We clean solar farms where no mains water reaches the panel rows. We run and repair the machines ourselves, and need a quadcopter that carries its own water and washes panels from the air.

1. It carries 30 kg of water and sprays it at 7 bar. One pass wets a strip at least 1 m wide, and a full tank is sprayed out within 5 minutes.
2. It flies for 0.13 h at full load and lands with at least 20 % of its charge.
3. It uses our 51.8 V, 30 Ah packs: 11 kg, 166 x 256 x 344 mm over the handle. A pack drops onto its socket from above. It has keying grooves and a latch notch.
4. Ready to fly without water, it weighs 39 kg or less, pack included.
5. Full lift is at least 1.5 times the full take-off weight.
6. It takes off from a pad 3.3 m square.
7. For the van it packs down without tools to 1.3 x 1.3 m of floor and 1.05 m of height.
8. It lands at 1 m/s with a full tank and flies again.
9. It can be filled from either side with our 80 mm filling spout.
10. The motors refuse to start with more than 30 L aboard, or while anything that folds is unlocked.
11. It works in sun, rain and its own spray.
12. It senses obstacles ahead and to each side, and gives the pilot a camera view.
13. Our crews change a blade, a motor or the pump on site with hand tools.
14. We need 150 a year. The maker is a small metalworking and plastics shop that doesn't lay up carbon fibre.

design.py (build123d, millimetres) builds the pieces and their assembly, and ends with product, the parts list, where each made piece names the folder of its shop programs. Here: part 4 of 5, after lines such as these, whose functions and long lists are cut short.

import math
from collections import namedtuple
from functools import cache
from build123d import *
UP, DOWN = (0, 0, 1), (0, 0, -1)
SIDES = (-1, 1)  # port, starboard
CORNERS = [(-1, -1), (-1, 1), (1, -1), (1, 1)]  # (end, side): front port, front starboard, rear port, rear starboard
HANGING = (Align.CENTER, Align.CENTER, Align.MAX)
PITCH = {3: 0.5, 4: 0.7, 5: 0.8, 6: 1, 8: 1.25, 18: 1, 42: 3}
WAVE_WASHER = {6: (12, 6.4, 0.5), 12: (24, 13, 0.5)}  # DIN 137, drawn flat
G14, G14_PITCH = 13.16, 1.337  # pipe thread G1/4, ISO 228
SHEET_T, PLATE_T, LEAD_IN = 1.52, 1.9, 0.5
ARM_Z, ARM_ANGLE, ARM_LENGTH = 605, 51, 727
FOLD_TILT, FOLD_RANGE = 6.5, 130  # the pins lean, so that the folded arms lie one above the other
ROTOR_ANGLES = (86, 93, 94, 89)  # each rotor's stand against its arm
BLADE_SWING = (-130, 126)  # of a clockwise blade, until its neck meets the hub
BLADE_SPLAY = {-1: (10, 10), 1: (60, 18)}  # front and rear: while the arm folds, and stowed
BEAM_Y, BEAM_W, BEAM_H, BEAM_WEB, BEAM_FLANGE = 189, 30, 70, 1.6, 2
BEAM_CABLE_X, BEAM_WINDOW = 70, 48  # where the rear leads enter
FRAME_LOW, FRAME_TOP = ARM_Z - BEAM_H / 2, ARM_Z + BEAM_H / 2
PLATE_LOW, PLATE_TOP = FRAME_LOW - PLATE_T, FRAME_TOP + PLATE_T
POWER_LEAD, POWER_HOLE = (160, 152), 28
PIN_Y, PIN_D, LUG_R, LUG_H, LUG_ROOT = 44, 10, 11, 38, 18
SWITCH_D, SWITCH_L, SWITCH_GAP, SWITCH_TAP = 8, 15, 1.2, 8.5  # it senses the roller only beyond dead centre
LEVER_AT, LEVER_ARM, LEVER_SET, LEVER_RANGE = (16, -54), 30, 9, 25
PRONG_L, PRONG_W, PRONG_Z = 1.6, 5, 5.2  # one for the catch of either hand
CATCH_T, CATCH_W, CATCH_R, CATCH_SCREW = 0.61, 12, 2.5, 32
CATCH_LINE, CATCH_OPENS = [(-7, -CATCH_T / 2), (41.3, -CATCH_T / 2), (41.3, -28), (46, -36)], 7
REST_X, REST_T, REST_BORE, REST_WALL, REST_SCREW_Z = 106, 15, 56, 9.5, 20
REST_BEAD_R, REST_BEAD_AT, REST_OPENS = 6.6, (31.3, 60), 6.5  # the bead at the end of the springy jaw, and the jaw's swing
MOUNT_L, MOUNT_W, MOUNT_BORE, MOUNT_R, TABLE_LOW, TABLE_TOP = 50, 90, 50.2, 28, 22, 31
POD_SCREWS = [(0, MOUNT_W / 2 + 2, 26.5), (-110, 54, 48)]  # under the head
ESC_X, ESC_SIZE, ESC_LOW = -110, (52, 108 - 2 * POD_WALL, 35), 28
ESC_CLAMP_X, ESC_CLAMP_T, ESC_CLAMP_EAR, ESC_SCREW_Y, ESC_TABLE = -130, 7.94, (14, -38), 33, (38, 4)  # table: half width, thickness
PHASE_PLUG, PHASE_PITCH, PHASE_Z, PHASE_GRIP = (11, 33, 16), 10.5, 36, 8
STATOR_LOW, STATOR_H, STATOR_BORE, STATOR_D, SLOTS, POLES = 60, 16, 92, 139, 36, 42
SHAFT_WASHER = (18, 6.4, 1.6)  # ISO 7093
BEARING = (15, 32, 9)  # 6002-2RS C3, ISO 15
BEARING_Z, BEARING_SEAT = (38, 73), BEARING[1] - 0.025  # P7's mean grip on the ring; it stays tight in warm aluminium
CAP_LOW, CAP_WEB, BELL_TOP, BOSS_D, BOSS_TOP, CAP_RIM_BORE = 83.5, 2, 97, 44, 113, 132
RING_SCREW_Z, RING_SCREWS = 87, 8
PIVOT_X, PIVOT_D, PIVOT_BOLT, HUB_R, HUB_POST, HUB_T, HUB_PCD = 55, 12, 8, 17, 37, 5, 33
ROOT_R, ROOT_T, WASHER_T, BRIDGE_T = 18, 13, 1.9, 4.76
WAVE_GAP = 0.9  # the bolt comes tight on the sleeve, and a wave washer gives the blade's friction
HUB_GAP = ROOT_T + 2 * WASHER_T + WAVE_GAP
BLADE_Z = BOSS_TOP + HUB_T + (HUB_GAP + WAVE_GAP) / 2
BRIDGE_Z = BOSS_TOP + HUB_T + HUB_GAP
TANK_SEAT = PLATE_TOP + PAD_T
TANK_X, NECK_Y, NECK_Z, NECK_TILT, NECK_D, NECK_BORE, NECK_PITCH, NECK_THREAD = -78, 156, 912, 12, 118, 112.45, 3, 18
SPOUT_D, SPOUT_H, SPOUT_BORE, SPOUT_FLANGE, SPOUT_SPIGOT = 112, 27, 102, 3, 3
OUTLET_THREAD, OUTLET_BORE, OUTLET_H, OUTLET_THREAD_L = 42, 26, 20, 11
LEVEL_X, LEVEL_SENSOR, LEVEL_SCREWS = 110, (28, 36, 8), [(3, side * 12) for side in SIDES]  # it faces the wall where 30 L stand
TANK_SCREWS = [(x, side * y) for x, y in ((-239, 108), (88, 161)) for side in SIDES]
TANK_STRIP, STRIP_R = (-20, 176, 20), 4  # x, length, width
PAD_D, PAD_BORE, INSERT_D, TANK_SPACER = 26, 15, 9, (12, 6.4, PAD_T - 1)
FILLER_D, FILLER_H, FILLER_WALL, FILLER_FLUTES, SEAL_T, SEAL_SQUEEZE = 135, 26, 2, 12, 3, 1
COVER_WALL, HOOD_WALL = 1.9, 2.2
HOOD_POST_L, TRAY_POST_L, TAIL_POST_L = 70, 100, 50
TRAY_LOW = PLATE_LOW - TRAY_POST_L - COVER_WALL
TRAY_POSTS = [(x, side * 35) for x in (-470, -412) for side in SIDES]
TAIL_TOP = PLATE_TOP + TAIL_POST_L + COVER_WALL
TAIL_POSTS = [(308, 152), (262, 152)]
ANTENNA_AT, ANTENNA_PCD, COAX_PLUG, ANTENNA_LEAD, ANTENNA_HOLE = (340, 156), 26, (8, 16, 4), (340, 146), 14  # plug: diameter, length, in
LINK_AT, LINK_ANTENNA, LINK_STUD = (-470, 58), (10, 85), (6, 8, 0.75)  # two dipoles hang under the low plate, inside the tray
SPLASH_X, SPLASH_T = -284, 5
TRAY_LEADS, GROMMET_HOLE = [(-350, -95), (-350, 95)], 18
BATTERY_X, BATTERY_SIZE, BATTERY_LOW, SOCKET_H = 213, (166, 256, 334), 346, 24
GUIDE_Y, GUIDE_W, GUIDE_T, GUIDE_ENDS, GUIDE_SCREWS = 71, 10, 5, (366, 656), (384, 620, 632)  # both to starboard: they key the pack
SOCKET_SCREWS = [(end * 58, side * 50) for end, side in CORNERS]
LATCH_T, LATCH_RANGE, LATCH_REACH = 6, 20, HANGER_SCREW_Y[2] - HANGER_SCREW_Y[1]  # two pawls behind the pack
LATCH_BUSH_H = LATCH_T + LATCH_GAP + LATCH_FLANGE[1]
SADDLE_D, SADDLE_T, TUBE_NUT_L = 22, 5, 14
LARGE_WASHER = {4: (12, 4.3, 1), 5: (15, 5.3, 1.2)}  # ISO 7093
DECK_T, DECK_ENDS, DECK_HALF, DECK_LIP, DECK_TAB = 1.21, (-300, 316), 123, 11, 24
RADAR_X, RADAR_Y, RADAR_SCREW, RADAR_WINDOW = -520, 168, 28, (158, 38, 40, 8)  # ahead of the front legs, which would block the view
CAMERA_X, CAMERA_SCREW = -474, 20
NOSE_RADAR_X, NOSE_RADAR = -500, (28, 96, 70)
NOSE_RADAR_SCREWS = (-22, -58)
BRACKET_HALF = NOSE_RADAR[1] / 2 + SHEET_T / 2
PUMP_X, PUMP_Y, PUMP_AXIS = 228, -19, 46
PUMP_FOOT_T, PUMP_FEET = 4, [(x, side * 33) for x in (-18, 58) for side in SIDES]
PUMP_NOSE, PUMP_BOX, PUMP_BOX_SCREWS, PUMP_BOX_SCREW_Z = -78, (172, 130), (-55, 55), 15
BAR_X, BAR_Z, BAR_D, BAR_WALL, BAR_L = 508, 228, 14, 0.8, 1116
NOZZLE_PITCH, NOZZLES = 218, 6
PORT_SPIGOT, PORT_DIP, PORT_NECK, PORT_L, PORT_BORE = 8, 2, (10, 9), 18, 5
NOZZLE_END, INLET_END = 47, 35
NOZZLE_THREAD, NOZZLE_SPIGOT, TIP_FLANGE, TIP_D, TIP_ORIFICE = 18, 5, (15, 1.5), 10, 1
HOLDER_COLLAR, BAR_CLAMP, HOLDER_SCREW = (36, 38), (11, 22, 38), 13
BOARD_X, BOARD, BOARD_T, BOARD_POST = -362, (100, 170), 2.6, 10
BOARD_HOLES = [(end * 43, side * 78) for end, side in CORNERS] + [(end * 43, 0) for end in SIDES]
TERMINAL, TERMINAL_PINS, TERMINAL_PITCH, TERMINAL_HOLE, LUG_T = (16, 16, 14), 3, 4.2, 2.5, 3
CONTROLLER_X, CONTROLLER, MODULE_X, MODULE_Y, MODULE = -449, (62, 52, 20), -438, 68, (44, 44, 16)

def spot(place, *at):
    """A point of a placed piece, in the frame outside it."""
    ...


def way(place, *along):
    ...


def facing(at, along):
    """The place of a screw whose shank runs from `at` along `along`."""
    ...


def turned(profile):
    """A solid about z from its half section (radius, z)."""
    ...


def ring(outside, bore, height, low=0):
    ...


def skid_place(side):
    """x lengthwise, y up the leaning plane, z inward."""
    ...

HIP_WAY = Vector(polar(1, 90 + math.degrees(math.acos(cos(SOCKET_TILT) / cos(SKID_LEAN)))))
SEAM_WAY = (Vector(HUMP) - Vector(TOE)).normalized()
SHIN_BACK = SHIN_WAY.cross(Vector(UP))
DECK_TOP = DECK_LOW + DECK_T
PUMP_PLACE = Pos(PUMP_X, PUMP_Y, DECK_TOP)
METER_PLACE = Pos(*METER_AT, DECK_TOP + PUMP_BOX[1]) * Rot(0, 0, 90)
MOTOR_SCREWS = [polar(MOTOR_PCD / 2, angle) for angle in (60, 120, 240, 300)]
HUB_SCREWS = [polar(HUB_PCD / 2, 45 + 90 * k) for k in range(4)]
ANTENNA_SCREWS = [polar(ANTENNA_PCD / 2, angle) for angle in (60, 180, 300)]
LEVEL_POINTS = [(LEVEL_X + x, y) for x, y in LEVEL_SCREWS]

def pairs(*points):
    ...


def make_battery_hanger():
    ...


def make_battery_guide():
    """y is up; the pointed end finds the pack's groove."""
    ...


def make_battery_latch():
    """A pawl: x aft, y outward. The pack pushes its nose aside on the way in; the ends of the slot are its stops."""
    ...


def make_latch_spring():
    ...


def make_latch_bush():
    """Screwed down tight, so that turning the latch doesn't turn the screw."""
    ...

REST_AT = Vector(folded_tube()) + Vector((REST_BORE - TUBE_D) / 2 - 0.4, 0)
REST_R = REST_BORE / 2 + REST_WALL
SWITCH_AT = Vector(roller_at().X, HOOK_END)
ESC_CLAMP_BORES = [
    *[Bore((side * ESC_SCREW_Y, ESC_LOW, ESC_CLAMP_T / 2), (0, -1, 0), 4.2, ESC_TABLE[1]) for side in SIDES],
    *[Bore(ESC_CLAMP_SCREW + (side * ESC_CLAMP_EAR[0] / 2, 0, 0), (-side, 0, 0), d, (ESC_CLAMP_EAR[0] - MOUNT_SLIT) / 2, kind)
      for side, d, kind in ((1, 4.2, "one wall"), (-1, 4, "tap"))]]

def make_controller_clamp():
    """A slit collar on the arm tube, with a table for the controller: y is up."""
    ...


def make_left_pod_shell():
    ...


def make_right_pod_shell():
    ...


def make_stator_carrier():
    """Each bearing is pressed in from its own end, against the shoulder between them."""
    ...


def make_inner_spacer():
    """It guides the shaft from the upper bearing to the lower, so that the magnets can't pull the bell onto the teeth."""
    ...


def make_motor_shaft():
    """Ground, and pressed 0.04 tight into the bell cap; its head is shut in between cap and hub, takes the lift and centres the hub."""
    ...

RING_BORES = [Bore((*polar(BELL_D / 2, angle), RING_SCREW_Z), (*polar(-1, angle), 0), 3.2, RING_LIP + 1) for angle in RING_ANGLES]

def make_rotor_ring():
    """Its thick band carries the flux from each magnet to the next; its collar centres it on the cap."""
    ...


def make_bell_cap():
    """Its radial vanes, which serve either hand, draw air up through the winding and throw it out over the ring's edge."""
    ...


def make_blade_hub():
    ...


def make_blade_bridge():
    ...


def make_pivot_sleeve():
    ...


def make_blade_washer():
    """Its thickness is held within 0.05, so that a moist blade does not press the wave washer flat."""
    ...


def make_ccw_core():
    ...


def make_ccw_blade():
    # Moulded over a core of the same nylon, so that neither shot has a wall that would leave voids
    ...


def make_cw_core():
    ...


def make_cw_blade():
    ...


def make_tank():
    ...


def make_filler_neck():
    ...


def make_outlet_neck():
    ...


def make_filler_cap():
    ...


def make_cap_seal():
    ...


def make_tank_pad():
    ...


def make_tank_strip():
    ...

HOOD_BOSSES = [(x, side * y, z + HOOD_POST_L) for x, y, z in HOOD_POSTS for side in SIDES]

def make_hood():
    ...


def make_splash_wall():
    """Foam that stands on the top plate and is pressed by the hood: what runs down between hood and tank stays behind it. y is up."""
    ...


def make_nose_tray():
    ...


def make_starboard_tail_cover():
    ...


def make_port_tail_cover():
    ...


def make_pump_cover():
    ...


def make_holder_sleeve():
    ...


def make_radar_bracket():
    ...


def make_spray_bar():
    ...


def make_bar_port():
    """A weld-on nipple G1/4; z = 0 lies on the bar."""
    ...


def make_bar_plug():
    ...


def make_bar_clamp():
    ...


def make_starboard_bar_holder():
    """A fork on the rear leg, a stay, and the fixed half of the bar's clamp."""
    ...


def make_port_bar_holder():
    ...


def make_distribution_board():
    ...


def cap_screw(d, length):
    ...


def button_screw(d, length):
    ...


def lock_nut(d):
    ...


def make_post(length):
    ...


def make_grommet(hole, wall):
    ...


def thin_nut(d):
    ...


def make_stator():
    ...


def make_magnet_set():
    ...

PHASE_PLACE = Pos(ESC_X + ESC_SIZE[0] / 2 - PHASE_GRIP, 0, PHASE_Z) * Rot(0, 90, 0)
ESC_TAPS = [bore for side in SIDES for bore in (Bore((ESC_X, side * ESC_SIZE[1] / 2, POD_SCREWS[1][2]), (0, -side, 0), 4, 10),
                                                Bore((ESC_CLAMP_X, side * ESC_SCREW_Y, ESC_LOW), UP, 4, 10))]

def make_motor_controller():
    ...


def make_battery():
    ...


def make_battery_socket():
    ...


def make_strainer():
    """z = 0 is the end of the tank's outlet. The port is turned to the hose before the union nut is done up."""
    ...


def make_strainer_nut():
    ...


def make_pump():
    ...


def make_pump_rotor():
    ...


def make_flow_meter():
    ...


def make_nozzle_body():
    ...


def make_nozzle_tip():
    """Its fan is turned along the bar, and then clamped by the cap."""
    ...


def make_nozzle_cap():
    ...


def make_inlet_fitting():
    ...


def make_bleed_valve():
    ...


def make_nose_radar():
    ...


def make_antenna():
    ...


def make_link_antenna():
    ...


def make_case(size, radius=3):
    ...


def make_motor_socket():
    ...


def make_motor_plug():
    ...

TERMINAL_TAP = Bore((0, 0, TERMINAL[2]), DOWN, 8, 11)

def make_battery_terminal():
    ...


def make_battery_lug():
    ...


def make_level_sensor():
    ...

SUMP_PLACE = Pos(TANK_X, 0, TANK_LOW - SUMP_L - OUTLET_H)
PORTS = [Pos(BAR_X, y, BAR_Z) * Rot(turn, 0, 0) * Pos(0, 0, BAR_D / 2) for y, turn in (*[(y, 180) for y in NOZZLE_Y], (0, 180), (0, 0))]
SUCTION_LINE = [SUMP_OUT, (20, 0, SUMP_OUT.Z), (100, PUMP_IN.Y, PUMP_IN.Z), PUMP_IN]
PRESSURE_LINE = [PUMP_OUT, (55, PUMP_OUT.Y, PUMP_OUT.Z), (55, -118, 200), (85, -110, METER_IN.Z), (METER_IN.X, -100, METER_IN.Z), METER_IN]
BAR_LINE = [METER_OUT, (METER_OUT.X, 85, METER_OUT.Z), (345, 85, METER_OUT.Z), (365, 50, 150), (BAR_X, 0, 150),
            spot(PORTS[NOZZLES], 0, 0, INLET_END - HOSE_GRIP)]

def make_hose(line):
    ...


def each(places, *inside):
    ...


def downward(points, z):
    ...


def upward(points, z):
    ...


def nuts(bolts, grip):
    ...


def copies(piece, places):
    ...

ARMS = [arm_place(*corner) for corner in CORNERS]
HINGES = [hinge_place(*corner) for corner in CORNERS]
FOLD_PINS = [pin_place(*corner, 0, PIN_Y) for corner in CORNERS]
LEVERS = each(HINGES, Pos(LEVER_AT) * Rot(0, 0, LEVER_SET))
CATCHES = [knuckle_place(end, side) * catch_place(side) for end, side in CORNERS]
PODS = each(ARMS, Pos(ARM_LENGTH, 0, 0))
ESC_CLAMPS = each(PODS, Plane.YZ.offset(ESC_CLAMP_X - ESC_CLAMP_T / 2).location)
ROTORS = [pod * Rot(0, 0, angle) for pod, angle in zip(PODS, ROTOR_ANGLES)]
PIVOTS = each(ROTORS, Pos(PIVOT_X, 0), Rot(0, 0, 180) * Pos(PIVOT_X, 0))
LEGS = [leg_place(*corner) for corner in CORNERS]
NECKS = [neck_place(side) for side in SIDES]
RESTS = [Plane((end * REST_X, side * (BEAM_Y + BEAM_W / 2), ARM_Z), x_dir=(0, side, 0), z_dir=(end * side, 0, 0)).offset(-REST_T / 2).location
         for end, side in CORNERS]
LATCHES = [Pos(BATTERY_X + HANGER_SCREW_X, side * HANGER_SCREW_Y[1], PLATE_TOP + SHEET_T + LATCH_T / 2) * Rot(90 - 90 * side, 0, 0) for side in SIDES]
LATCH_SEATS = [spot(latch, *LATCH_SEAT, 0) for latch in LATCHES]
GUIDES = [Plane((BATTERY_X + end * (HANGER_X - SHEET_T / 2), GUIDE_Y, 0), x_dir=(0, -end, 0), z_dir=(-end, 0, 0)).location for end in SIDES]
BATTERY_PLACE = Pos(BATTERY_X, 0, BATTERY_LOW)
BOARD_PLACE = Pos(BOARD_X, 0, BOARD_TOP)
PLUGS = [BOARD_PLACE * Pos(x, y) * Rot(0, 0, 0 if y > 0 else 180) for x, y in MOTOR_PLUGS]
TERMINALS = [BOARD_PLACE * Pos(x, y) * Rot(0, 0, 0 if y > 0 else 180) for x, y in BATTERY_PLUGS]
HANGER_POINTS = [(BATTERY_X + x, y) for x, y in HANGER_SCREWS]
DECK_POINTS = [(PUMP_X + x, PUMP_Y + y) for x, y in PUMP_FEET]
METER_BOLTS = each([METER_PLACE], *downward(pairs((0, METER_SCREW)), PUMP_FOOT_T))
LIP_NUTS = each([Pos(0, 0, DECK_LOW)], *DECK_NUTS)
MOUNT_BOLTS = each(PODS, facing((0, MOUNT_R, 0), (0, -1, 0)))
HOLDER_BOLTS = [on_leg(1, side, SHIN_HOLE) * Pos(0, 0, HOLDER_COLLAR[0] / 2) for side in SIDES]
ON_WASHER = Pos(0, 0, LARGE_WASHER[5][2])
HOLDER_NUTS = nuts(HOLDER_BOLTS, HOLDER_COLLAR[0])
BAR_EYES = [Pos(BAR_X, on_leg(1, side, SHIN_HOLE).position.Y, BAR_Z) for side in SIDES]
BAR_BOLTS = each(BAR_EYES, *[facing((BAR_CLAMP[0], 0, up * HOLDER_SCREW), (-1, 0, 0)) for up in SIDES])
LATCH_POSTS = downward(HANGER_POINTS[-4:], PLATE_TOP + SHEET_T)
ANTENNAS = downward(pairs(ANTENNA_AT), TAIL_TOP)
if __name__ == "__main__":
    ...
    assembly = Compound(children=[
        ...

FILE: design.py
        *copies(cap_screw(4, 65), MOUNT_BOLTS),  # Mount bolt
        *copies(lock_nut(4), nuts(MOUNT_BOLTS, 2 * MOUNT_R)),  # Mount nut
        *copies(make_stator_carrier(), PODS),  # Stator carrier
        *copies(cap_screw(5, 16), each(PODS, *upward(MOTOR_SCREWS, TABLE_LOW))),  # Motor screw
        *copies(make_stator(), PODS),  # Stator
        *copies(ring(BEARING[1], 21, BEARING[2]), each(PODS, *[Pos(0, 0, z) for z in BEARING_Z])),  # Bearing outer ring
        *copies(ring(20.4, BEARING[0], BEARING[2]), each(PODS, *[Pos(0, 0, z) for z in BEARING_Z])),  # Bearing inner ring
        *copies(make_inner_spacer(), PODS),  # Inner spacer
        *copies(make_motor_shaft(), ROTORS),  # Motor shaft
        *copies(ring(*SHAFT_WASHER), each(ROTORS, Pos(0, 0, BEARING_Z[0] - SHAFT_WASHER[2]))),  # Shaft washer
        *copies(button_screw(6, 12), each(ROTORS, *upward([(0, 0)], BEARING_Z[0] - SHAFT_WASHER[2]))),  # Shaft screw
        *copies(make_bell_cap(), ROTORS),  # Bell cap
        *copies(make_rotor_ring(), ROTORS),  # Rotor ring
        *copies(make_magnet_set(), ROTORS),  # Magnet set
        *copies(button_screw(3, 6), each(ROTORS, *[facing(bore.at, bore.along) for bore in RING_BORES])),  # Ring screw
        *copies(make_motor_controller(), PODS),  # Motor controller
        *copies(make_case(PHASE_PLUG), each(PODS, PHASE_PLACE)),  # Phase plug
        *copies(make_controller_clamp(), ESC_CLAMPS),  # Controller clamp
        *copies(cap_screw(4, 16), each(ESC_CLAMPS, facing(*ESC_CLAMP_BORES[2][:2]))),  # Controller clamp screw
        *copies(button_screw(4, 12), each(PODS, *upward(pairs((ESC_CLAMP_X, ESC_SCREW_Y)), ESC_LOW - ESC_TABLE[1]))),  # Controller screw
        *copies(make_left_pod_shell(), PODS),  # Left pod shell
        *copies(make_right_pod_shell(), PODS),  # Right pod shell
        *copies(button_screw(4, 10), each(PODS, *[facing((x, side * y, z), (0, -side, 0)) for side in SIDES for x, y, z in POD_SCREWS])),  # Pod screw

        *copies(make_blade_hub(), each(ROTORS, Pos(0, 0, BOSS_TOP))),  # Blade hub
        *copies(make_blade_bridge(), each(ROTORS, Pos(0, 0, BRIDGE_Z))),  # Blade bridge
        *copies(button_screw(5, 40), each(ROTORS, *downward(HUB_SCREWS, BRIDGE_Z + BRIDGE_T))),  # Hub screw
        *copies(make_pivot_sleeve(), each(PIVOTS, Pos(0, 0, BRIDGE_Z - HUB_GAP))),  # Pivot sleeve
        *copies(ring(*WAVE_WASHER[PIVOT_D]), each(PIVOTS, Pos(0, 0, BRIDGE_Z - HUB_GAP))),  # Pivot spring
        *copies(make_blade_washer(), each(PIVOTS, Pos(0, 0, BRIDGE_Z - HUB_GAP + WAVE_GAP), Pos(0, 0, BRIDGE_Z - WASHER_T))),  # Blade washer
        *copies(make_cw_blade(), each(PIVOTS[:2] + PIVOTS[6:], Pos(0, 0, BLADE_Z))),  # Clockwise blade
        *copies(make_ccw_blade(), each(PIVOTS[2:6], Pos(0, 0, BLADE_Z))),  # Anticlockwise blade
        *copies(make_cw_core(), each(PIVOTS[:2] + PIVOTS[6:], Pos(0, 0, BLADE_Z))),  # Clockwise core
        *copies(make_ccw_core(), each(PIVOTS[2:6], Pos(0, 0, BLADE_Z))),  # Anticlockwise core
        *copies(button_screw(PIVOT_BOLT, 40), each(PIVOTS, Pos(0, 0, BRIDGE_Z + BRIDGE_T))),  # Blade bolt
        *copies(lock_nut(PIVOT_BOLT), nuts(PIVOTS, -BOSS_TOP)),  # Blade nut

        make_tank(),  # Tank-1
        *copies(make_tank_strip(), downward(pairs((TANK_STRIP[0], BEAM_Y)), FRAME_TOP)),  # Tank strip
        *copies(make_tank_pad(), downward(TANK_SCREWS, PLATE_TOP)),  # Tank pad
        *copies(turned([(3, -1), (6.5, -1), (6.5, 0), (INSERT_D / 2, 0), (INSERT_D / 2, 16), (0, 16), (0, 14), (3, 14)]),
                downward(TANK_SCREWS, TANK_SEAT)),  # Tank insert
        *copies(ring(*TANK_SPACER), downward(TANK_SCREWS, PLATE_TOP)),  # Tank spacer
        *copies(button_screw(6, 20), upward(TANK_SCREWS, FRAME_TOP)),  # Tank screw
        *copies(make_filler_neck(), NECKS),  # Filler neck
        *copies(make_filler_cap(), NECKS),  # Filler cap
        *copies(make_cap_seal(), each(NECKS, Pos(0, 0, -SEAL_SQUEEZE))),  # Cap seal
        Pos(LEVEL_X, 0, FRAME_LOW) * make_level_sensor(),  # Level sensor-1
        *copies(button_screw(3, 6), upward(LEVEL_POINTS, PLATE_LOW)),  # Level screw
        SUMP_PLACE * Rot(180, 0, 0) * make_outlet_neck(),  # Outlet neck-1
        SUMP_PLACE * make_strainer(),  # Strainer-1
        SUMP_PLACE * make_strainer_nut(),  # Strainer nut-1
        make_hose(SUCTION_LINE),  # Suction hose-1
        PUMP_PLACE * make_pump(),  # Pump-1
        PUMP_PLACE * Pos(0, 0, PUMP_AXIS) * Rot(0, 90, 0) * make_pump_rotor(),  # Pump rotor-1
        Pos(PUMP_X, 0, DECK_TOP) * make_pump_cover(),  # Pump cover-1
        *copies(button_screw(4, 8), each(LIP_NUTS, Pos(0, 0, COVER_WALL))),  # Pump cover screw
        make_hose(PRESSURE_LINE),  # Pressure hose-1
        METER_PLACE * make_flow_meter(),  # Flow meter-1
        *copies(button_screw(4, 12), METER_BOLTS),  # Meter screw
        *copies(lock_nut(4), nuts(METER_BOLTS, PUMP_FOOT_T + COVER_WALL)),  # Meter nut
        *copies(button_screw(4, 10), downward(DECK_POINTS, DECK_TOP + PUMP_FOOT_T)),  # Pump screw
        make_hose(BAR_LINE),  # Bar hose-1
        Pos(BAR_X, 0, BAR_Z) * Rot(0, 0, 90) * make_spray_bar(),  # Spray bar-1
        *copies(make_bar_port(), PORTS),  # Bar port
        *copies(make_bar_plug(), [facing((BAR_X, side * BAR_L / 2, BAR_Z), (0, -side, 0)) for side in SIDES]),  # Bar plug
        *copies(make_nozzle_body(), PORTS[:NOZZLES]),  # Nozzle body
        *copies(make_nozzle_tip(), each(PORTS[:NOZZLES], Pos(0, 0, NOZZLE_END))),  # Nozzle tip
        *copies(make_nozzle_cap(), each(PORTS[:NOZZLES], Pos(0, 0, NOZZLE_END))),  # Nozzle cap
        PORTS[NOZZLES] * make_inlet_fitting(),  # Inlet fitting-1
        PORTS[-1] * make_bleed_valve(),  # Bleed valve-1
        make_port_bar_holder(),  # Port bar holder-1
        make_starboard_bar_holder(),  # Starboard bar holder-1
        *copies(make_bar_clamp(), BAR_EYES),  # Bar clamp
        *copies(button_screw(4, 30), BAR_BOLTS),  # Bar bolt
        *copies(lock_nut(4), nuts(BAR_BOLTS, 2 * BAR_CLAMP[0])),  # Bar nut
        *copies(make_holder_sleeve(), each(HOLDER_BOLTS, Pos(0, 0, -HOLDER_COLLAR[0]))),  # Holder sleeve
        *copies(ring(*LARGE_WASHER[5]), HOLDER_BOLTS + HOLDER_NUTS),  # Holder washer
        *copies(button_screw(5, 45), each(HOLDER_BOLTS, ON_WASHER)),  # Holder bolt
        *copies(lock_nut(5), each(HOLDER_NUTS, ON_WASHER)),  # Holder nut

        *copies(make_battery_hanger(), [Pos(BATTERY_X, 0, 0) * Rot(0, 0, turn) for turn in (180, 0)]),  # Battery hanger
        *copies(button_screw(4, 8), downward(HANGER_POINTS[:-4], PLATE_TOP + SHEET_T)),  # Hanger screw
        *copies(make_battery_guide(), GUIDES),  # Battery guide
        *copies(button_screw(3, 6), each(GUIDES, *upward([(0, z) for z in GUIDE_SCREWS], -SHEET_T))),  # Guide screw
        BATTERY_PLACE * make_battery_socket(),  # Battery socket-1
        *copies(button_screw(5, 10), each([BATTERY_PLACE], *upward(SOCKET_SCREWS, -SOCKET_H - SHEET_T))),  # Battery socket screw
        BATTERY_PLACE * make_battery(),  # Battery-1
        *copies(make_battery_latch(), each(LATCHES, Pos(0, 0, -LATCH_T / 2))),  # Battery latch
        facing(LATCH_SEATS[0], (0, -1, 0)) * make_latch_spring(),  # Latch spring-1
        *copies(make_latch_bush(), LATCH_POSTS),  # Latch bush
        *copies(button_screw(4, 16), each(LATCH_POSTS, Pos(0, 0, LATCH_BUSH_H))),  # Latch screw

        *copies(ring(4.2, 3, BOARD_POST), each([Pos(BOARD_X, 0, 0)], *downward(BOARD_HOLES, PLATE_LOW))),  # Board standoff
        BOARD_PLACE * Pos(0, 0, -BOARD_T) * make_distribution_board(),  # Distribution board-1
        *copies(button_screw(3, 6), each([BOARD_PLACE], *downward(BOARD_HOLES, 0))),  # Board screw
        *copies(make_motor_socket(), PLUGS),  # Motor socket
        *copies(make_motor_plug(), PLUGS),  # Motor plug
        *copies(make_battery_terminal(), TERMINALS),  # Battery terminal
        *copies(make_battery_lug(), TERMINALS),  # Battery lug

        *copies(button_screw(8, 12), each(TERMINALS, Pos(0, 0, TERMINAL[2] + LUG_T))),  # Lug screw
        Pos(CONTROLLER_X, 0, FRAME_LOW) * make_case(CONTROLLER),  # Flight controller-1
        Pos(MODULE_X, MODULE_Y, FRAME_LOW) * make_case(MODULE),  # Power module-1
        Pos(MODULE_X, -MODULE_Y, FRAME_LOW) * make_case(MODULE),  # Receiver-1

        make_hood(),  # Hood-1
        Plane.YZ.offset(SPLASH_X - SPLASH_T).location * make_splash_wall(),  # Splash wall-1
        *copies(ring(5, 4, 6, -6), [facing(boss, UP) for boss in HOOD_BOSSES]),  # Hood insert
        *copies(make_post(HOOD_POST_L), [facing(boss, UP) for boss in HOOD_BOSSES]),  # Hood post
        *copies(button_screw(4, 8), [facing((x, y, z - HOOD_POST_L - PLATE_T), UP) for x, y, z in HOOD_BOSSES]),  # Hood screw
        make_nose_tray(),  # Nose tray-1
        *copies(make_grommet(GROMMET_HOLE, COVER_WALL), downward(TRAY_LEADS, TRAY_LOW)),  # Grommet
        *copies(make_grommet(BEAM_WINDOW, BEAM_WEB),
                [facing((BEAM_CABLE_X, side * (BEAM_Y - BEAM_W / 2), ARM_Z), (0, -side, 0)) for side in SIDES]),  # Beam grommet
        *copies(make_grommet(ANTENNA_HOLE, PLATE_T), downward(pairs(ANTENNA_LEAD), FRAME_TOP)),  # Antenna grommet
        *copies(make_grommet(POWER_HOLE, PLATE_T), downward(pairs(POWER_LEAD), PLATE_LOW)),  # Power grommet
        *copies(make_post(TRAY_POST_L), upward(TRAY_POSTS, PLATE_LOW)),  # Tray post
        *copies(button_screw(4, 10), upward(TRAY_POSTS, TRAY_LOW - SHEET_T)),  # Tray screw
        Pos(0, 0, TRAY_LOW) * make_radar_bracket(),  # Radar bracket-1
        Pos(NOSE_RADAR_X, 0, TRAY_LOW) * make_nose_radar(),  # Nose radar-1
        *copies(button_screw(4, 8), [facing((NOSE_RADAR_X, side * (BRACKET_HALF + SHEET_T / 2), TRAY_LOW + z), (0, -side, 0))
                                     for side in SIDES for z in NOSE_RADAR_SCREWS]),  # Bracket screw
        make_port_tail_cover(),  # Port tail cover-1
        make_starboard_tail_cover(),  # Starboard tail cover-1
        *copies(make_post(TAIL_POST_L), downward(pairs(*TAIL_POSTS), PLATE_TOP)),  # Tail post
        *copies(button_screw(4, 8), downward(pairs(*TAIL_POSTS), TAIL_TOP)),  # Tail screw
        *copies(make_antenna(), ANTENNAS),  # Antenna
        *copies(button_screw(3, 6), each(ANTENNAS, *upward(ANTENNA_SCREWS, -COVER_WALL))),  # Antenna screw
        *copies(Cylinder(COAX_PLUG[0] / 2, COAX_PLUG[1], align=HANGING), each(ANTENNAS, Pos(0, 0, COAX_PLUG[2]))),  # Antenna plug
        *copies(make_link_antenna(), downward(pairs(LINK_AT), PLATE_LOW)),  # Link antenna
        *copies(thin_nut(LINK_STUD[0]), downward(pairs(LINK_AT), FRAME_LOW)),  # Link nut
    ])

    # ------------------------------------------------------------ pieces

    ALLOY, SHEET_ALLOY, HARD_ALLOY, STAINLESS = "aluminium 6061-T6", "aluminium 5052-H32", "aluminium 7075-T6", "stainless steel 304"
    BLACK, DARK, BRIGHT = "#1d1e20 anodised aluminium", "#222326 plastic", "stainless steel"
    GREY, LIGHT_GREY, YELLOW, RED = "#8f949d plastic", "#b4b7ba plastic", "#d9b520 plastic", "#c0281e plastic"
    MADE = {
        (ALLOY, BLACK): ["Side beam", "Cross beam", "Corner block", "Front low plate", "Rear low plate", "Front top plate", "Rear top plate", "Leg",
                         "Skid bow", "Leg socket", "Skid brace", "Carrier tube", "Deck bearer", "Deck rail", "Deck post", "Tube clamp",
                         "Nose bar", "Port knuckle", "Starboard knuckle", "Root sleeve", "Motor mount", "Stator carrier", "Bell cap",
                         "Controller clamp"],
        (ALLOY, "aluminium"): ["Skid splice", "Sensor carrier", "Inner spacer", "Skid sleeve", "Holder sleeve", "Rail sleeve", "Brace sleeve"],
        (HARD_ALLOY, BLACK): ["Hinge base", "Blade hub", "Blade bridge", "Leg plate"],
        (SHEET_ALLOY, BLACK): ["Deck", "Battery hanger", "Radar bracket"],
        (STAINLESS, BRIGHT): ["Lock lever", "Spray bar", "Bar port", "Bar plug", "Latch spring"],
        ("stainless steel 303", BRIGHT): ["Pivot sleeve", "Latch bush", "Lock eccentric"],
        ("stainless steel 420", BRIGHT): ["Motor shaft", "Hinge pin", "Lock pin"],
        ("stainless spring steel 301", BRIGHT): ["Lever catch"],
        ("phosphor bronze", "bronze"): ["Lock roller"],
        ("mild steel S235", "#1b1c1e paint"): ["Rotor ring"],
        ("PA6-GF30", "#3b3c3e plastic"): ["Clockwise blade", "Anticlockwise blade", "Clockwise core", "Anticlockwise core"],
        ("PA6-GF30", DARK): ["Left pod shell", "Right pod shell"],
        ("acetal (POM)", DARK): ["Blade washer", "Arm rest", "Battery latch", "Battery guide"],
        ("PA12", DARK): ["Saddle", "Port bar holder", "Starboard bar holder", "Bar clamp"],
        ("PP", DARK): ["Filler cap"],
        ("HDPE", "#e6e7e9 plastic"): ["Tank", "Filler neck", "Outlet neck"],
        ("ASA", GREY): ["Hood", "Port tail cover", "Starboard tail cover", "Pump cover"],
        ("ASA", LIGHT_GREY): ["Nose tray"],
        ("rubber EPDM", "black rubber"): ["Foot sleeve", "Tank strip", "Tank pad"],
        ("foam", "black rubber"): ["Cap seal", "Splash wall"],  # closed-cell EPDM
        ("FR4", "green plastic"): ["Distribution board"]}
    # Each screw that has no lock nut is set with medium thread-locker, which no join names
    # The shaft screw takes the lift only: the torque runs from the magnets through ring, cap and hub.
    STANDARD = {
        "ISO7380 M3x5": ["Catch screw"], "ISO7380 M3x6": ["Ring screw", "Board screw", "Guide screw", "Antenna screw", "Level screw"],
        "ISO7380 M4x8": ["Camera screw", "Pump cover screw", "Hanger screw", "Hood screw", "Bracket screw", "Tail screw"],
        "ISO7380 M4x10": ["Radar screw", "Pod screw", "Pump screw", "Tray screw", "Nose bar screw"], "ISO7380 M4x30": ["Bar bolt", "Rail screw"],
        "ISO7380 M5x10": ["Low plate screw", "Top plate screw", "Battery socket screw"], "ISO7380 M5x14": ["Socket screw", "Leg plate screw"],
        "ISO7380 M5x30": ["Deck bolt"], "ISO7380 M5x35": ["Splice bolt"], "ISO7380 M5x40": ["Hub screw", "Eccentric bolt"],
        "ISO7380 M5x45": ["Hip bolt", "Brace bolt", "Rail bolt", "Holder bolt"], "ISO7380 M6x12": ["Shaft screw"], "ISO7380 M6x20": ["Tank screw"],
        "ISO7380 M8x40": ["Blade bolt"], "ISO4762 M4x20": ["Mount screw"], "ISO4762 M4x40": ["Carrier screw"], "ISO4762 M4x12": ["Rest screw"],
        "ISO7380 M4x25": ["Post screw"], "ISO7380 M4x12": ["Meter screw", "Controller screw"], "ISO7380 M4x16": ["Latch screw"],
        "ISO7380 M8x12": ["Lug screw"], "ISO4035 M8x1": ["Sensor nut"], "ISO4035 M6x0.75": ["Link nut"],
        "ISO2338 6x8": ["Block dowel"], "ISO2338 5x8": ["Beam dowel"],
        "ISO4762 M4x65": ["Mount bolt"], "ISO4762 M5x16": ["Motor screw"], "ISO4762 M5x8": ["Root bolt"], "ISO4762 M4x16": ["Controller clamp screw"],
        "ISO4762 M6x20": ["Hinge screw"], "ISO4762 M6x25": ["Knuckle screw"], "ISO10511 M4": ["Meter nut", "Mount nut", "Bar nut", "Carrier nut"],
        "ISO7040 M5": ["Hip nut", "Splice nut", "Deck nut", "Eccentric nut", "Holder nut"], "ISO7040 M8": ["Blade nut"],
        "CLINCH M4": ["Clinch nut"], "STANDOFF M3x10": ["Board standoff"], "INSERT M4x6": ["Hood insert"],
        "DIN6799 8": ["Hinge clip"], "DIN6799 5": ["Lock clip"], "DIN137 M6": ["Lever washer"], "DIN137 M12": ["Pivot spring"]}
    BLACKENED = ["Pod screw", "Low plate screw", "Top plate screw", "Socket screw", "Splice bolt", "Splice nut", "Hip bolt", "Hip nut", "Brace bolt",
                 "Holder bolt", "Holder nut", "Hub screw", "Blade bolt", "Blade nut", "Root bolt", "Knuckle screw", "Deck nut",
                 "Leg plate screw"]

    def thread(d, start, end, male=False, pitch=None):
        return {"male": male, "d": d, "pitch": pitch or PITCH[d], "from": start, "to": end}

    def axial(d, start, end, male=False, pitch=None, at=(0, 0)):
        return thread(d, (*at, start), (*at, end), male, pitch)

    def tapped(bores):
        return [thread(bore.d, bore.at, Vector(bore.at) + Vector(bore.along) * bore.depth) for bore in bores]

    def unit(name, finish, grams, *threads, **more):
        return {"bought": name, "finish": finish, "grams": grams, **({"threads": list(threads)} if threads else {}), **more}

    def post(length):
        return unit(f"hexagon standoff M4 x {length}, male-female", "aluminium", round(0.15 * length), axial(4, 0, -5.5, True),
                    axial(4, length, length - 10),
                    material="aluminium")

    def hose(grams):
        return unit("polyether polyurethane push-in hose 12 x 8 for water, 10 bar", "black rubber", grams, material="TPU")

    PORT_THREAD = axial(G14, PORT_NECK[1], PORT_L, pitch=G14_PITCH)
    MOTOR = "frameless outer-rotor brushless motor 139 x 16, 36 slots, 42 magnets, 48 rpm/V, 52 V"
    PUMP = "diaphragm pump 8 L/min 9 bar with bypass, brushless motor 52 V 250 W and controller"
    STRAINER = "sump strainer, 50 mesh, with union nut M42 x 3, EPDM gasket and push-in outlet 12"
    pieces = {name: {"folder": name.lower().replace(" ", "_"), "material": material, "finish": finish}
              for (material, finish), names in MADE.items() for name in names}
    pieces |= {name: {"bought": size, **({"material": STAINLESS, "finish": "blackened steel"} if name in BLACKENED else {"finish": BRIGHT})}
               for size, names in STANDARD.items() for name in names}
    pieces |= {
        "Stator": unit(MOTOR, "copper", 720), "Magnet set": unit(MOTOR, "nickel", 165),
        "Motor controller": unit("potted FOC motor controller 14S 120 A with current limit and phase socket, IPX7", DARK, 260, *tapped(ESC_TAPS)),
        "Phase plug": unit("keyed three-pole motor plug 120 A, IP67", DARK, 12),
        "Arm tube": unit("roll-wrapped carbon tube 50 x 46, ground to h9 over an insulating glass ply, cut and drilled", "#1d1e20 plastic", 345),
        **{f"Bearing {race} ring": unit("sealed ball bearing 6002-2RS C3, 15 x 32 x 9", BRIGHT, grams)
           for race, grams in (("outer", 21), ("inner", 9))},
        "Tank spacer": unit("spacer sleeve for M6, 12 x 6.4 x 7", "aluminium", 1.5, material="aluminium"),
        **{name: unit(f"large washer ISO 7093 M{d}", "blackened steel", grams, material=STAINLESS)
           for name, d, grams in (("Brace washer", 5, 1.5), ("Holder washer", 5, 1.5), ("Bearer washer", 5, 1.5), ("Post washer", 4, 0.8))},
        "Edge trim": unit("self-adhesive rubber edge trim for sheet 1 to 2", "black rubber", 2, material="rubber EPDM"),
        "Cable tie": unit("cable tie 4.8 x 200, UV-proof", DARK, 1, material="PA6", flexible=True),
        "Shaft washer": unit("large washer ISO 7093 M6", BRIGHT, 3),
        "Hinge bush": unit("flanged plain bush 10 x 12 x 12, PTFE-lined bronze", "bronze", 4),
        "Lock sensor": unit("inductive proximity sensor M8 x 1, short, flush, 2 mm on all metals (factor 1), PNP, 10 to 30 V, IP67", BRIGHT, 6,
                            axial(SWITCH_D, 0, -SWITCH_L, True, 1)),
        "Brace insert": unit("bond-in tube insert M5 for tube 16 x 1.5", "aluminium", 4, axial(5, 0, TUBE_NUT_L)),
        "Carrier insert": unit("bond-in tube insert M5 for tube 22 x 1.5", "aluminium", 9, axial(5, 0, TUBE_NUT_L)),
        "Tank insert": unit("closed-end sealed rivet nut M6, stainless", BRIGHT, 5, axial(6, -1, 14)),
        "Side radar": unit("obstacle radar 24 GHz, 80 degree beam, CAN, 12 V 3 W, IP67", GREY, 140, *[axial(4, 0, 10, at=(end * RADAR_SCREW, 0)) for end in SIDES]),
        "Radar plug": unit("keyed plug XT30 (2+2), power and CAN", YELLOW, 4),
        "Nose radar": unit("forward radar 77 GHz, CAN, 12 V 3 W, IP67", "#3a3c3b plastic", 130,
                           *[thread(4, (0, side * NOSE_RADAR[1] / 2, z), (0, side * (NOSE_RADAR[1] / 2 - 10), z)) for side in SIDES
                             for z in NOSE_RADAR_SCREWS]),
        "Camera": unit("pilot's camera with two lamps, 12 V 6 W, IP67", "#6f7173 plastic", 100,
                       *[axial(4, 0, -8, at=at) for at in pairs((0, CAMERA_SCREW))]),
        "Antenna": unit("RTK helix antenna with SMA socket, IP67", GREY, 25, *[axial(3, 0, 6, at=at) for at in ANTENNA_SCREWS]),
        "Antenna plug": unit("SMA cable plug", "brass", 3),
        "Link antenna": unit("dipole antenna 2.4 and 5.8 GHz for bulkhead mounting, with its lead", DARK, 10,
                             axial(LINK_STUD[0], 0, LINK_STUD[1], True, LINK_STUD[2])),
        "Level sensor": unit("capacitive level switch that senses through a plastic wall, 10 mm, 10 to 30 V, IP67", DARK, 12,
                             *[axial(3, 0, 6, at=at) for at in LEVEL_SCREWS]),
        "Flight controller": unit("flight controller with three inertial units and twin RTK receiver, 12 V 4 W, IP67", DARK, 90),
        "Power module": unit("power module 14S to 12 V 5 A, potted, IP67", DARK, 45),
        "Receiver": unit("radio receiver and video link, 12 V 4 W, IP67", DARK, 45),
        "Motor socket": unit("sealed board socket 100 A with two signal pins, right angle, IP67", YELLOW, 9),
        "Motor plug": unit("sealed cable plug 100 A with two signal pins, IP67", YELLOW, 9),
        "Battery terminal": unit("solder-in power terminal 400 A, nine pins 2.3, M8", "brass", 28, *tapped([TERMINAL_TAP])),
        "Battery lug": unit("crimped tube lug 35 mm2 for M8, with sealing sleeve", "copper", 14),
        "Battery": unit("lithium battery 14S 51.8 V 30 Ah with switch, fuse, protection board and thermistor", LIGHT_GREY, 11000),
        "Battery socket": unit("spark-suppressing battery socket 400 A with floating contacts", DARK, 215,
                               *[axial(5, -SOCKET_H, 12 - SOCKET_H, at=at) for at in SOCKET_SCREWS]),
        "Strainer": unit(STRAINER, DARK, 65, material="PP"),
        "Strainer nut": unit(STRAINER, DARK, 14, axial(OUTLET_THREAD, 0, OUTLET_THREAD_L), material="PP"),
        "Pump": unit(PUMP, DARK, 880), "Pump rotor": unit(PUMP, BRIGHT, 170),
        "Flow meter": unit("flow meter 1 to 12 L/min, CAN, 12 V, push-in 12", DARK, 60),
        "Suction hose": hose(22), "Pressure hose": hose(48), "Bar hose": hose(28),
        "Nozzle body": unit("nozzle body G1/4 with gasket and anti-drip check valve", BRIGHT, 45, PORT_THREAD,
                            axial(NOZZLE_THREAD, NOZZLE_END, NOZZLE_END - NOZZLE_SPIGOT, True), material=STAINLESS),
        "Nozzle tip": unit("flanged flat spray tip with gasket, 1.3 L/min at 7 bar", RED, 1, material="acetal (POM)"),
        "Nozzle cap": unit("nozzle cap M18 x 1", RED, 3, axial(NOZZLE_THREAD, 1 - NOZZLE_SPIGOT, TIP_FLANGE[1]), material="acetal (POM)"),
        "Inlet fitting": unit("push-in fitting G1/4 female with gasket, for hose 12", BRIGHT, 28, PORT_THREAD, material=STAINLESS),
        "Bleed valve": unit("air bleed G1/4 female with gasket", BRIGHT, 32, PORT_THREAD, material=STAINLESS),
        **{name: unit(f"grommet for hole {hole}", "black rubber", round(hole / 10), material="rubber EPDM")
           for name, hole in (("Grommet", GROMMET_HOLE), ("Beam grommet", BEAM_WINDOW), ("Antenna grommet", ANTENNA_HOLE),
                              ("Power grommet", POWER_HOLE))},
        "Arm grommet": unit("oval grommet for a slot 36 x 20", "black rubber", 3, material="rubber EPDM"),
        "Hood post": post(HOOD_POST_L), "Tray post": post(TRAY_POST_L), "Tail post": post(TAIL_POST_L)}
    pieces["Lever catch"]["flexible"] = True
    pieces["Hinge base"]["threads"] = [thread(SWITCH_D, SWITCH_AT, SWITCH_AT + (0, SWITCH_TAP), pitch=1)]
    pieces["Hood insert"]["finish"] = "brass"
    pieces["Filler cap"]["threads"] = [axial(SPOUT_D, -NECK_THREAD, 0, pitch=NECK_PITCH)]
    pieces["Bar port"]["threads"] = [axial(G14, PORT_NECK[1], PORT_L, True, G14_PITCH)]
    pieces["Filler neck"]["threads"] = [axial(SPOUT_D, 0, -NECK_THREAD, True, NECK_PITCH)]
    pieces["Outlet neck"]["threads"] = [axial(OUTLET_THREAD, 0, -OUTLET_THREAD_L, True)]

    # ------------------------------------------------------------ bodies and joints

    def some(name, count, first=0):
        return [f"{name}-{first + k + 1}" for k in range(count)]

    def at_corner(k, *counted):
        """The copies of corner k; a (name, count) where it has several."""
        return [copy for item in counted for name, count in [item if isinstance(item, tuple) else (item, 1)] for copy in some(name, count, k * count)]

    def knuckle_copy(k):
        return f"{('Port', 'Starboard')[k % 2]} knuckle-{k // 2 + 1}"

    def hinge(name, on, moves, place, along=UP, **more):
        return {"name": name, "type": "hinge", "on": on, "moves": moves, "at": place.position, "axis": way(place, *along), **more}

    def stowed(k, stage=0):
        """The lock open, and both blades laid back along the arm, turned a little away from the tank."""
        end, side = CORNERS[k]
        return {f"lock {k + 1}": LEVER_RANGE, f"rotor {k + 1}": 90 - ROTOR_ANGLES[k] + end * side * BLADE_SPLAY[end][stage],
                f"blade {2 * k + 1}": 90, f"blade {2 * k + 2}": -90}

    BLADES = [*some("Clockwise blade", 2), *some("Anticlockwise blade", 4), *some("Clockwise blade", 2, 2)]
    CORES = [blade.replace("blade", "core") for blade in BLADES]
    bodies, joints, stops, joins, limbs, followers = {"frame": []}, [], [], [], [], []
    for k, (end, side) in enumerate(CORNERS):
        n = k + 1
        bodies[f"arm {n}"] = [knuckle_copy(k), *at_corner(
            k, ("Hinge bush", 2), "Lever catch", "Catch screw", ("Root bolt", 2), ("Knuckle screw", 2), "Root sleeve", "Arm tube", "Motor mount",
            "Arm grommet", ("Mount screw", 2), "Mount bolt", "Mount nut", "Stator carrier", ("Motor screw", 4), "Stator", ("Bearing outer ring", 2),
            "Motor controller", "Phase plug", "Controller clamp", "Controller clamp screw", ("Controller screw", 2), "Left pod shell",
            "Right pod shell", ("Pod screw", 4))]
        bodies[f"lever {n}"] = at_corner(
            k, "Lock lever", "Lock roller", "Lock eccentric", "Eccentric bolt", "Eccentric nut", "Lock pin", "Lock clip", ("Lever washer", 2))
        bodies[f"bell {n}"] = at_corner(
            k, "Motor shaft", ("Bearing inner ring", 2), "Inner spacer", "Shaft washer", "Shaft screw", "Bell cap", "Rotor ring", "Magnet set",
            ("Ring screw", RING_SCREWS), "Blade hub", "Blade bridge", ("Hub screw", 4), ("Pivot sleeve", 2), ("Blade washer", 4), ("Blade bolt", 2),
            ("Blade nut", 2), ("Pivot spring", 2))
        before = stowed(k) | (stowed(k - 2) | {f"fold {n - 2}": FOLD_RANGE} if end > 0 else {})
        joints += [
            hinge(f"fold {n}", "frame", f"arm {n}", HINGES[k] * Pos(0, PIN_Y), range=[0, FOLD_RANGE], after=before,
                  holds_by=[f"Lock roller-{n}", f"Hinge base-{n}"]),
            hinge(f"lock {n}", f"arm {n}", f"lever {n}", HINGES[k] * Pos(LEVER_AT), DOWN, range=[0, LEVER_RANGE], after={f"catch {n}": CATCH_OPENS},
                  holds_by=[f"Lever catch-{n}", f"Lock lever-{n}"]),
            hinge(f"rotor {n}", f"arm {n}", f"bell {n}", ROTORS[k] * Pos(0, 0, STATOR_LOW))]
        for b in (2 * k, 2 * k + 1):
            bodies[f"wing {b + 1}"] = [BLADES[b], CORES[b]]
            joins.append([BLADES[b], CORES[b], "overmould"])
            joints.append(hinge(f"blade {b + 1}", f"bell {n}", f"wing {b + 1}", PIVOTS[b] * Pos(0, 0, BLADE_Z),
                                range=sorted(end * side * at for at in BLADE_SWING),
                                holds_by=[f"Blade washer-{2 * b + 2}", BLADES[b]]))
        rest, rest_copy = RESTS[(k + 2) % 4], f"Arm rest-{(k + 2) % 4 + 1}"
        limbs.append({"name": f"jaw {n}", "of": rest_copy, "at": spot(rest, REST_AT.X - REST_R + REST_WALL / 2, REST_AT.Y - 3, REST_T / 2),
                      "box": [REST_AT + (-REST_R - 1, -3, -1), REST_AT + (REST_R, REST_R + 1, REST_T + 1)], "axis": way(rest, *UP),
                      "range": [0, REST_OPENS]})
        (corner, _), (tip, reach) = CATCH_LINE[1], CATCH_LINE[-1]
        limbs.append({"name": f"catch {n}", "of": f"Lever catch-{n}", "at": spot(CATCHES[k], corner, -CATCH_R, 0), "axis": way(CATCHES[k], *UP),
                      "box": [(corner - 1, reach - 1, -CATCH_W), (tip + 1, -CATCH_R, CATCH_W)], "range": [0, CATCH_OPENS]})
        followers.append({"joint": f"jaw {n}", "between": [f"jaw {n}", f"Arm tube-{n}"], "toward": -1})
        stops += [{"joint": f"fold {n}", "at": 0, "between": [knuckle_copy(k), f"Hinge base-{n}"]},
                  {"joint": f"fold {n}", "at": FOLD_RANGE, "between": [f"Arm tube-{n}", rest_copy]},
                  {"joint": f"lock {n}", "at": 0, "between": [f"Lock roller-{n}", f"Hinge base-{n}"]},
                  {"joint": f"lock {n}", "at": LEVER_RANGE, "between": [f"Lock lever-{n}", knuckle_copy(k)]}]
        joins += [
            *[[bush, knuckle_copy(k), "press"] for bush in at_corner(k, ("Hinge bush", 2))],  # sold oversize for an H7 bore
            [f"Root sleeve-{n}", f"Arm tube-{n}", "glue"], [knuckle_copy(k), f"Root sleeve-{n}", "clamp"],
            [f"Motor mount-{n}", f"Arm tube-{n}", "clamp"], [f"Controller clamp-{n}", f"Arm tube-{n}", "clamp"],
            [f"Stator-{n}", f"Stator carrier-{n}", "glue"], [f"Magnet set-{n}", f"Rotor ring-{n}", "glue"],
            [f"Motor shaft-{n}", f"Bell cap-{n}", "press"],
            *[[outer, f"Stator carrier-{n}", "press"] for outer in at_corner(k, ("Bearing outer ring", 2))],
            [f"Foot sleeve-{n}", f"Leg-{n}", "press"], [f"Motor socket-{n}", "Distribution board-1", "solder"],
            [f"Tank insert-{n}", "Tank-1", "crimp"],
            [f"Hood insert-{n}", "Hood-1", "press"],  # knurled, and set in with heat
            # The plugs are held by their sprung contacts and seals, and pulled by hand
            [f"Motor plug-{n}", f"Motor socket-{n}", "press"], [f"Phase plug-{n}", f"Motor controller-{n}", "press"]]
    for n, neck, latch in zip((1, 2), NECKS, LATCHES):
        bodies |= {f"cap {n}": [f"Filler cap-{n}", f"Cap seal-{n}"], f"pawl {n}": [f"Battery latch-{n}"]}
        joints += [
            hinge(f"filler {n}", "frame", f"cap {n}", neck, type="screw", pitch=NECK_PITCH, range=[0, 360 * NECK_THREAD / NECK_PITCH],
                  comes_out=True),
            hinge(f"latch {n}", "frame", f"pawl {n}", latch, DOWN, range=[0, LATCH_RANGE])]
        stops += [{"joint": f"latch {n}", "at": at, "between": [f"Battery latch-{n}", f"Latch bush-{n + 2}"]} for at in (0, LATCH_RANGE)]
        joins += [[f"Cap seal-{n}", f"Filler cap-{n}", "press"], *[[f"{soft}-{n}", f"Side beam-{n}", "glue"] for soft in ("Tank strip", "Edge trim")],
                  [f"Radar plug-{n}", f"Side radar-{n}", "press"],  # held by its sprung contacts, and pulled by hand
                  [f"Antenna plug-{n}", f"Antenna-{n}", "press"],
                  [f"Battery terminal-{n}", "Distribution board-1", "solder"], [f"Filler neck-{n}", "Tank-1", "weld"]]
    bodies |= {"pump shaft": ["Pump rotor-1"], "pack": ["Battery-1"]}
    joints += [hinge("pump", "frame", "pump shaft", PUMP_PLACE * Pos(0, 0, PUMP_AXIS), (1, 0, 0)),
               hinge("battery", "frame", "pack", BATTERY_PLACE, type="slide", range=[0, 360], comes_out=True,
                     after={"latch 1": LATCH_RANGE, "latch 2": LATCH_RANGE}, holds_by="hand")]
    stops.append({"joint": "battery", "at": 0, "between": ["Battery-1", "Battery socket-1"]})
    CLINCHED = ["Front low plate-1"] * 4 + ["Rear top plate-1"] * 16 + ["Deck-1"] * 6
    MODULES = ["Flight controller-1", "Power module-1", "Receiver-1"]
    joins += [
        *[[nut, sheet, "press"] for nut, sheet in zip(some("Clinch nut", len(CLINCHED)), CLINCHED)],
        *[[pin, held, "press"] for up, level in enumerate(("low", "top")) for k in range(4)
          for name, seat in (("Block dowel", f"Corner block-{k + 1}"), ("Beam dowel", f"Side beam-{k % 2 + 1}"))
          for pin in some(name, 2, 8 * up + 2 * k) for held in (seat, f"{('Front', 'Rear')[k // 2]} {level} plate-1")],
        ["Outlet neck-1", "Tank-1", "weld"], ["Splash wall-1", "Front top plate-1", "glue"],
        *[[standoff, "Front low plate-1", "press"] for standoff in some("Board standoff", 6)],
        *[[insert, tube, "glue"] for first, tube in ((0, "Skid brace-1"), (2, "Deck bearer-1")) for insert in some("Brace insert", 2, first)],
        *[[insert, "Carrier tube-1", "glue"] for insert in some("Carrier insert", 2)],
        *[[fitting, "Spray bar-1", "weld"] for fitting in some("Bar port", 8) + some("Bar plug", 2)],  # TIG, all round
        *[[module, "Front low plate-1", "glue"] for module in MODULES]]  # on adhesive damping pads, which aren't drawn

    # ------------------------------------------------------------ order of assembly

    def put(what, source=None, travel=40, **more):
        return {"put": [what] if isinstance(what, str) else what, **({"from": source, "travel": travel} if source is not None else {}), **more}

    def group(name, steps, source, travel, **more):
        return [{"group": name, "steps": steps}, put(f"@{name}", source, travel, **more)]

    def skid_steps(s, side):
        out, steps = -way(skid_place(side), *UP), [put(f"Skid bow-{s + 1}")]
        for k in (s, s + 2):
            leg, slope = f"Leg-{k + 1}", -way(LEGS[k], *SEAM_WAY)
            holder = [put(f"{('Port', 'Starboard')[s]} bar holder-1", way(LEGS[k], *SHIN_BACK)), put(f"Holder sleeve-{s + 1}", out),
                      put(f"Holder washer-{s + 1}", out), put(f"Holder bolt-{s + 1}", out, 50), put(f"Holder washer-{s + 3}", -out),
                      put(f"Holder nut-{s + 1}", -out)]
            yield {"group": f"leg {k + 1}", "steps": [
                put(leg), put(f"Foot sleeve-{k + 1}", along=leg), *(holder if k > 1 else []),
                put(f"Leg socket-{k + 1}", way(LEGS[k], *HIP_WAY)), put(f"Hip bolt-{k + 1}", out, 50), put(f"Hip nut-{k + 1}", -out)]}
            steps += [put(f"Skid splice-{k + 1}", slope), put(f"@leg {k + 1}", slope)]
        yield from group(f"skid {s + 1}", [*steps, put(some("Splice bolt", 3, 3 * s), out), put(some("Splice nut", 3, 3 * s), -out)], DOWN, 20)
        yield put(some("Socket screw", 3, 3 * s) + some("Socket screw", 3, 3 * s + 6), UP)

    def hinge_steps(k):
        n, outward, up, pin_side = k + 1, way(ARMS[k], 1, 0, 0), way(FOLD_PINS[k], *UP), way(HINGES[k], 0, 1, 0)
        square = way(HINGES[k], 1, 0, 0)
        return [
            *group(f"base {n}", [put(f"Hinge base-{n}"), put(f"Lock sensor-{n}", -pin_side), put(f"Sensor nut-{n}", -pin_side)], square, 70),
            put(at_corner(k, ("Hinge screw", 4)), square),
            *group(f"knuckle {n}", [put(knuckle_copy(k)), put(f"Hinge bush-{2 * k + 1}", up), put(f"Hinge bush-{2 * k + 2}", -up)], square, 40),
            put(f"Hinge pin-{n}", up, 70), put(f"Hinge clip-{n}", -square, 12),
            *group(f"tube {n}", [put(f"Arm tube-{n}"), put(f"Root sleeve-{n}", -outward, 130), put(f"Controller clamp-{n}", outward, 165),
                                 put(f"Controller clamp screw-{n}", way(ARMS[k], 0, 1, 0)), put(f"Arm grommet-{n}", UP)], outward, 90),
            put(f"Lever catch-{n}", -pin_side), put([f"Root bolt-{2 * k + 1}", f"Catch screw-{n}"], -pin_side),
            put([f"Root bolt-{2 * n}", *at_corner(k, ("Knuckle screw", 2))], pin_side),
            *group(f"roller {n}", [put(f"Lock eccentric-{n}"), put(f"Lock roller-{n}", -up)], up, 26),
            put(f"Lever washer-{2 * n - 1}", up, 5), put(f"Lever washer-{2 * n}", -up, 5),
            put(f"Lock lever-{n}", path=[way(LEVERS[k], -2 * PRONG_L, 0, 0), pin_side * -30]), put(f"Lock pin-{n}", up, 34),
            put(f"Lock clip-{n}", -square, 10), put(f"Eccentric nut-{n}", -pin_side, 20), put(f"Eccentric bolt-{n}", up, 42)]

    def motor_steps(k):
        n, left = k + 1, way(PODS[k], 0, 1, 0)
        lower, upper = ([f"Bearing outer ring-{b}", f"Bearing inner ring-{b}"] for b in (2 * k + 1, 2 * k + 2))
        return [
            {"group": f"magnet ring {n}", "steps": [put(f"Rotor ring-{n}"), put(f"Magnet set-{n}", DOWN)]},
            {"group": f"bell {n}", "steps": [
                put(f"Bell cap-{n}"), put(f"Motor shaft-{n}", UP, 80), put(f"@magnet ring {n}", DOWN, 60),
                *[put(copy, -way(ROTORS[k], *bore.along), 10) for copy, bore in zip(at_corner(k, ("Ring screw", RING_SCREWS)), RING_BORES)]]},
            *group(f"motor {n}", [
                put(f"Stator carrier-{n}"), put(f"Stator-{n}", UP), put(lower, DOWN), put(f"Inner spacer-{n}", UP), put(upper, UP),
                put(f"@bell {n}", UP, 50), put(f"Shaft washer-{n}", DOWN), put(f"Shaft screw-{n}", DOWN),
                put(f"Motor mount-{n}", DOWN), put(at_corner(k, ("Motor screw", 4)), DOWN)], way(PODS[k], 1, 0, 0), 70),
            put(at_corner(k, "Mount bolt", ("Mount screw", 2)), left, 70), put(f"Mount nut-{n}", -left),
            put(f"Motor controller-{n}", UP, 80), put(at_corner(k, ("Controller screw", 2)), DOWN),
            put(f"Phase plug-{n}", path=[way(PODS[k], PHASE_GRIP + 2, 0, 0), left * 100]),
            put(f"Left pod shell-{n}", left, 100), put(some("Pod screw", 2, 4 * k + 2), left, 60),
            put(f"Right pod shell-{n}", -left, 100), put(some("Pod screw", 2, 4 * k), -left, 60)]

    def rotor_steps(k):
        # The blades are paired by mass, and each rotor is balanced on its motor without them, which no step names
        washers = at_corner(k, ("Blade washer", 4))
        blades = [step for b in (2 * k, 2 * k + 1) for step in group(f"wing {b + 1}", [put(CORES[b]), put(BLADES[b], UP)], UP, 40)]
        return [*group(f"rotor {k + 1}", [
            put(f"Blade hub-{k + 1}"), put(at_corner(k, ("Pivot sleeve", 2)), UP), put(at_corner(k, ("Pivot spring", 2)), UP),
            put(washers[::2], UP), *blades, put(washers[1::2], UP),
            put(f"Blade bridge-{k + 1}", UP), put(at_corner(k, ("Blade bolt", 2)), UP, 45), put(at_corner(k, ("Blade nut", 2)), DOWN)], UP, 40),
            put(at_corner(k, ("Hub screw", 4)), UP, 45)]

    FORE, AFT, PORT, STARBOARD = (-1, 0, 0), (1, 0, 0), (0, -1, 0), (0, 1, 0)
    SKID_IN = [way(skid_place(side), *UP) for side in SIDES]
    order = [
        put("Front low plate-1"), put(some("Clinch nut", 4), UP), put(some("Board standoff", 6), DOWN),
        *[step for n in (1, 2) for step in group(f"side beam {n}", [put(f"Side beam-{n}"), put(f"Edge trim-{n}", FORE, 30)], UP, 40)],
        put(["Cross beam-1", *some("Corner block", 2)], UP), put(some("Block dowel", 4) + some("Beam dowel", 4), DOWN),
        put(some("Low plate screw", 8), DOWN), put("Rear low plate-1", DOWN), put(some("Power grommet", 2), DOWN),
        put(["Cross beam-2", *some("Corner block", 2, 2)], UP), put(some("Block dowel", 4, 4) + some("Beam dowel", 4, 4), DOWN),
        put(some("Low plate screw", 8, 8), DOWN), put("Level sensor-1", UP), put(some("Level screw", 2), DOWN),
        put(some("Leg plate", 4) + some("Nose bar", 2), DOWN), put(some("Leg plate screw", 12), DOWN), put(some("Nose bar screw", 6), UP),
        *[step for k, (_, side) in enumerate(CORNERS)
          for step in (put(f"Arm rest-{k + 1}", (0, side, 0)), put(some("Rest screw", 2, 2 * k), (0, -side, 0), 45))],
        *[step for s, side in enumerate(SIDES) for step in skid_steps(s, side)],
        put("Beam grommet-1", STARBOARD), put("Beam grommet-2", PORT), put("Front top plate-1", UP),
        *group("rear top plate", [put("Rear top plate-1"), put(some("Clinch nut", 16, 4), DOWN), put(some("Antenna grommet", 2), UP)], UP, 40),
        put(some("Block dowel", 8, 8) + some("Beam dowel", 8, 8), UP), put(some("Top plate screw", 28), UP),
        *[step for n, inward, outward in ((1, AFT, FORE), (2, FORE, AFT)) for step in group(f"hanger {n}", [
            put(f"Battery hanger-{n}"), put(f"Battery guide-{n}", inward), put(some("Guide screw", 3, 3 * n - 3), outward)], UP, 330)],
        put(some("Hanger screw", 8), UP), put("Battery socket-1", UP, 330),
        put(some("Battery socket screw", 4), DOWN),

        *[put(some("Saddle", 6)[s::2], SKID_IN[s]) for s in (0, 1)],
        *[step for tube, insert, first in (("Skid brace", "Brace insert", 1), ("Deck bearer", "Brace insert", 3),
                                           ("Carrier tube", "Carrier insert", 1))
          for step in group(tube.lower(), [put(f"{tube}-1"), *[put(f"{insert}-{first + s}", -SKID_IN[s]) for s in (0, 1)]], FORE, 40)],
        *[put(some(name, count)[s::2], -SKID_IN[s], 50)
          for name, count in (("Skid sleeve", 4), ("Brace washer", 4), ("Brace bolt", 6)) for s in (0, 1)],
        {"group": "deck", "steps": [
            put("Deck-1"), put(some("Clinch nut", 4, 20), DOWN), put(some("Clinch nut", 2, 24), STARBOARD), put(some("Deck rail", 2), UP),
            put(some("Rail sleeve", 10), UP), put(some("Deck bolt", 6), UP),
            put(some("Deck nut", 6, 2), DOWN), put(["Pump-1", "Pump rotor-1"], UP), put(some("Pump screw", 4), UP, 15)]},
        put("@deck", path=[(0, 0, 12), (700, 0, 0)]),
        put(some("Rail bolt", 2), UP, 50), put(some("Brace sleeve", 4), DOWN), put(some("Bearer washer", 2) + some("Post washer", 2), DOWN),
        put(some("Deck nut", 2), DOWN), put(some("Deck post", 2), FORE), put(some("Rail screw", 2), UP),
        put(some("Post screw", 2), DOWN), put(["Tube clamp-1", "Tube clamp-3"], DOWN), put(["Tube clamp-2", "Tube clamp-4"], UP),
        put("Sensor carrier-1", UP),
        put(some("Carrier screw", 4), UP, 45), put(some("Carrier nut", 4), DOWN),

        *[step for k in range(4) for step in hinge_steps(k) + motor_steps(k)],

        put(some("Tank strip", 2) + some("Tank pad", 4) + some("Tank spacer", 4), UP),
        *group("tank", [put("Tank-1"), put([*some("Tank insert", 4), "Outlet neck-1"], DOWN, 20),
                        *[put(f"Filler neck-{s + 1}", way(NECKS[s], *UP)) for s in (0, 1)]], UP, 490),
        *[put(screw_copy, DOWN, 130) for screw_copy in some("Tank screw", 4)], put(["Strainer-1", "Strainer nut-1"], DOWN, 20),
        *[step for n, neck in zip((1, 2), NECKS)
          for step in group(f"cap {n}", [put(f"Filler cap-{n}"), put(f"Cap seal-{n}", way(neck, *DOWN))], way(neck, *UP), 30)],
        *group("spray bar", [put("Spray bar-1"), put(some("Bar port", 7), DOWN), put("Bar port-8", UP), put("Bar plug-1", PORT),
                             put("Bar plug-2", STARBOARD),
                             put([*some("Nozzle body", NOZZLES), "Inlet fitting-1"], DOWN), put("Bleed valve-1", UP),
                             put(some("Nozzle tip", NOZZLES), DOWN), put(some("Nozzle cap", NOZZLES), DOWN)], AFT, 40),
        put(some("Bar clamp", 2), AFT), put(some("Bar bolt", 4), AFT), put(some("Bar nut", 4), FORE, 10),
        {"group": "pump cover", "steps": [
            put("Pump cover-1"), put("Flow meter-1", UP), put(some("Meter screw", 2), UP), put(some("Meter nut", 2), DOWN)]},
        put("@pump cover", path=[(0, 0, DECK_TAB), (PUMP_BOX[0] + 6, 0, 0), (0, 0, -150), (300, 0, 0)]),
        put(some("Pump cover screw", 2), way(LIP_NUTS[0], *UP), 12),
        *[put(f"{line} hose-1", in_place="threaded") for line in ("Suction", "Pressure", "Bar")],

        *group("board", [put("Distribution board-1"), put(some("Motor socket", 4) + some("Battery terminal", 2), UP)], UP, 30),
        put(some("Board screw", 6), UP, 15), put(["Motor plug-1", "Motor plug-3"], PORT, 15), put(["Motor plug-2", "Motor plug-4"], STARBOARD, 15),

        put(some("Battery lug", 2), UP), put(some("Lug screw", 2), UP), put(some("Link antenna", 2), DOWN), put(some("Link nut", 2), UP),
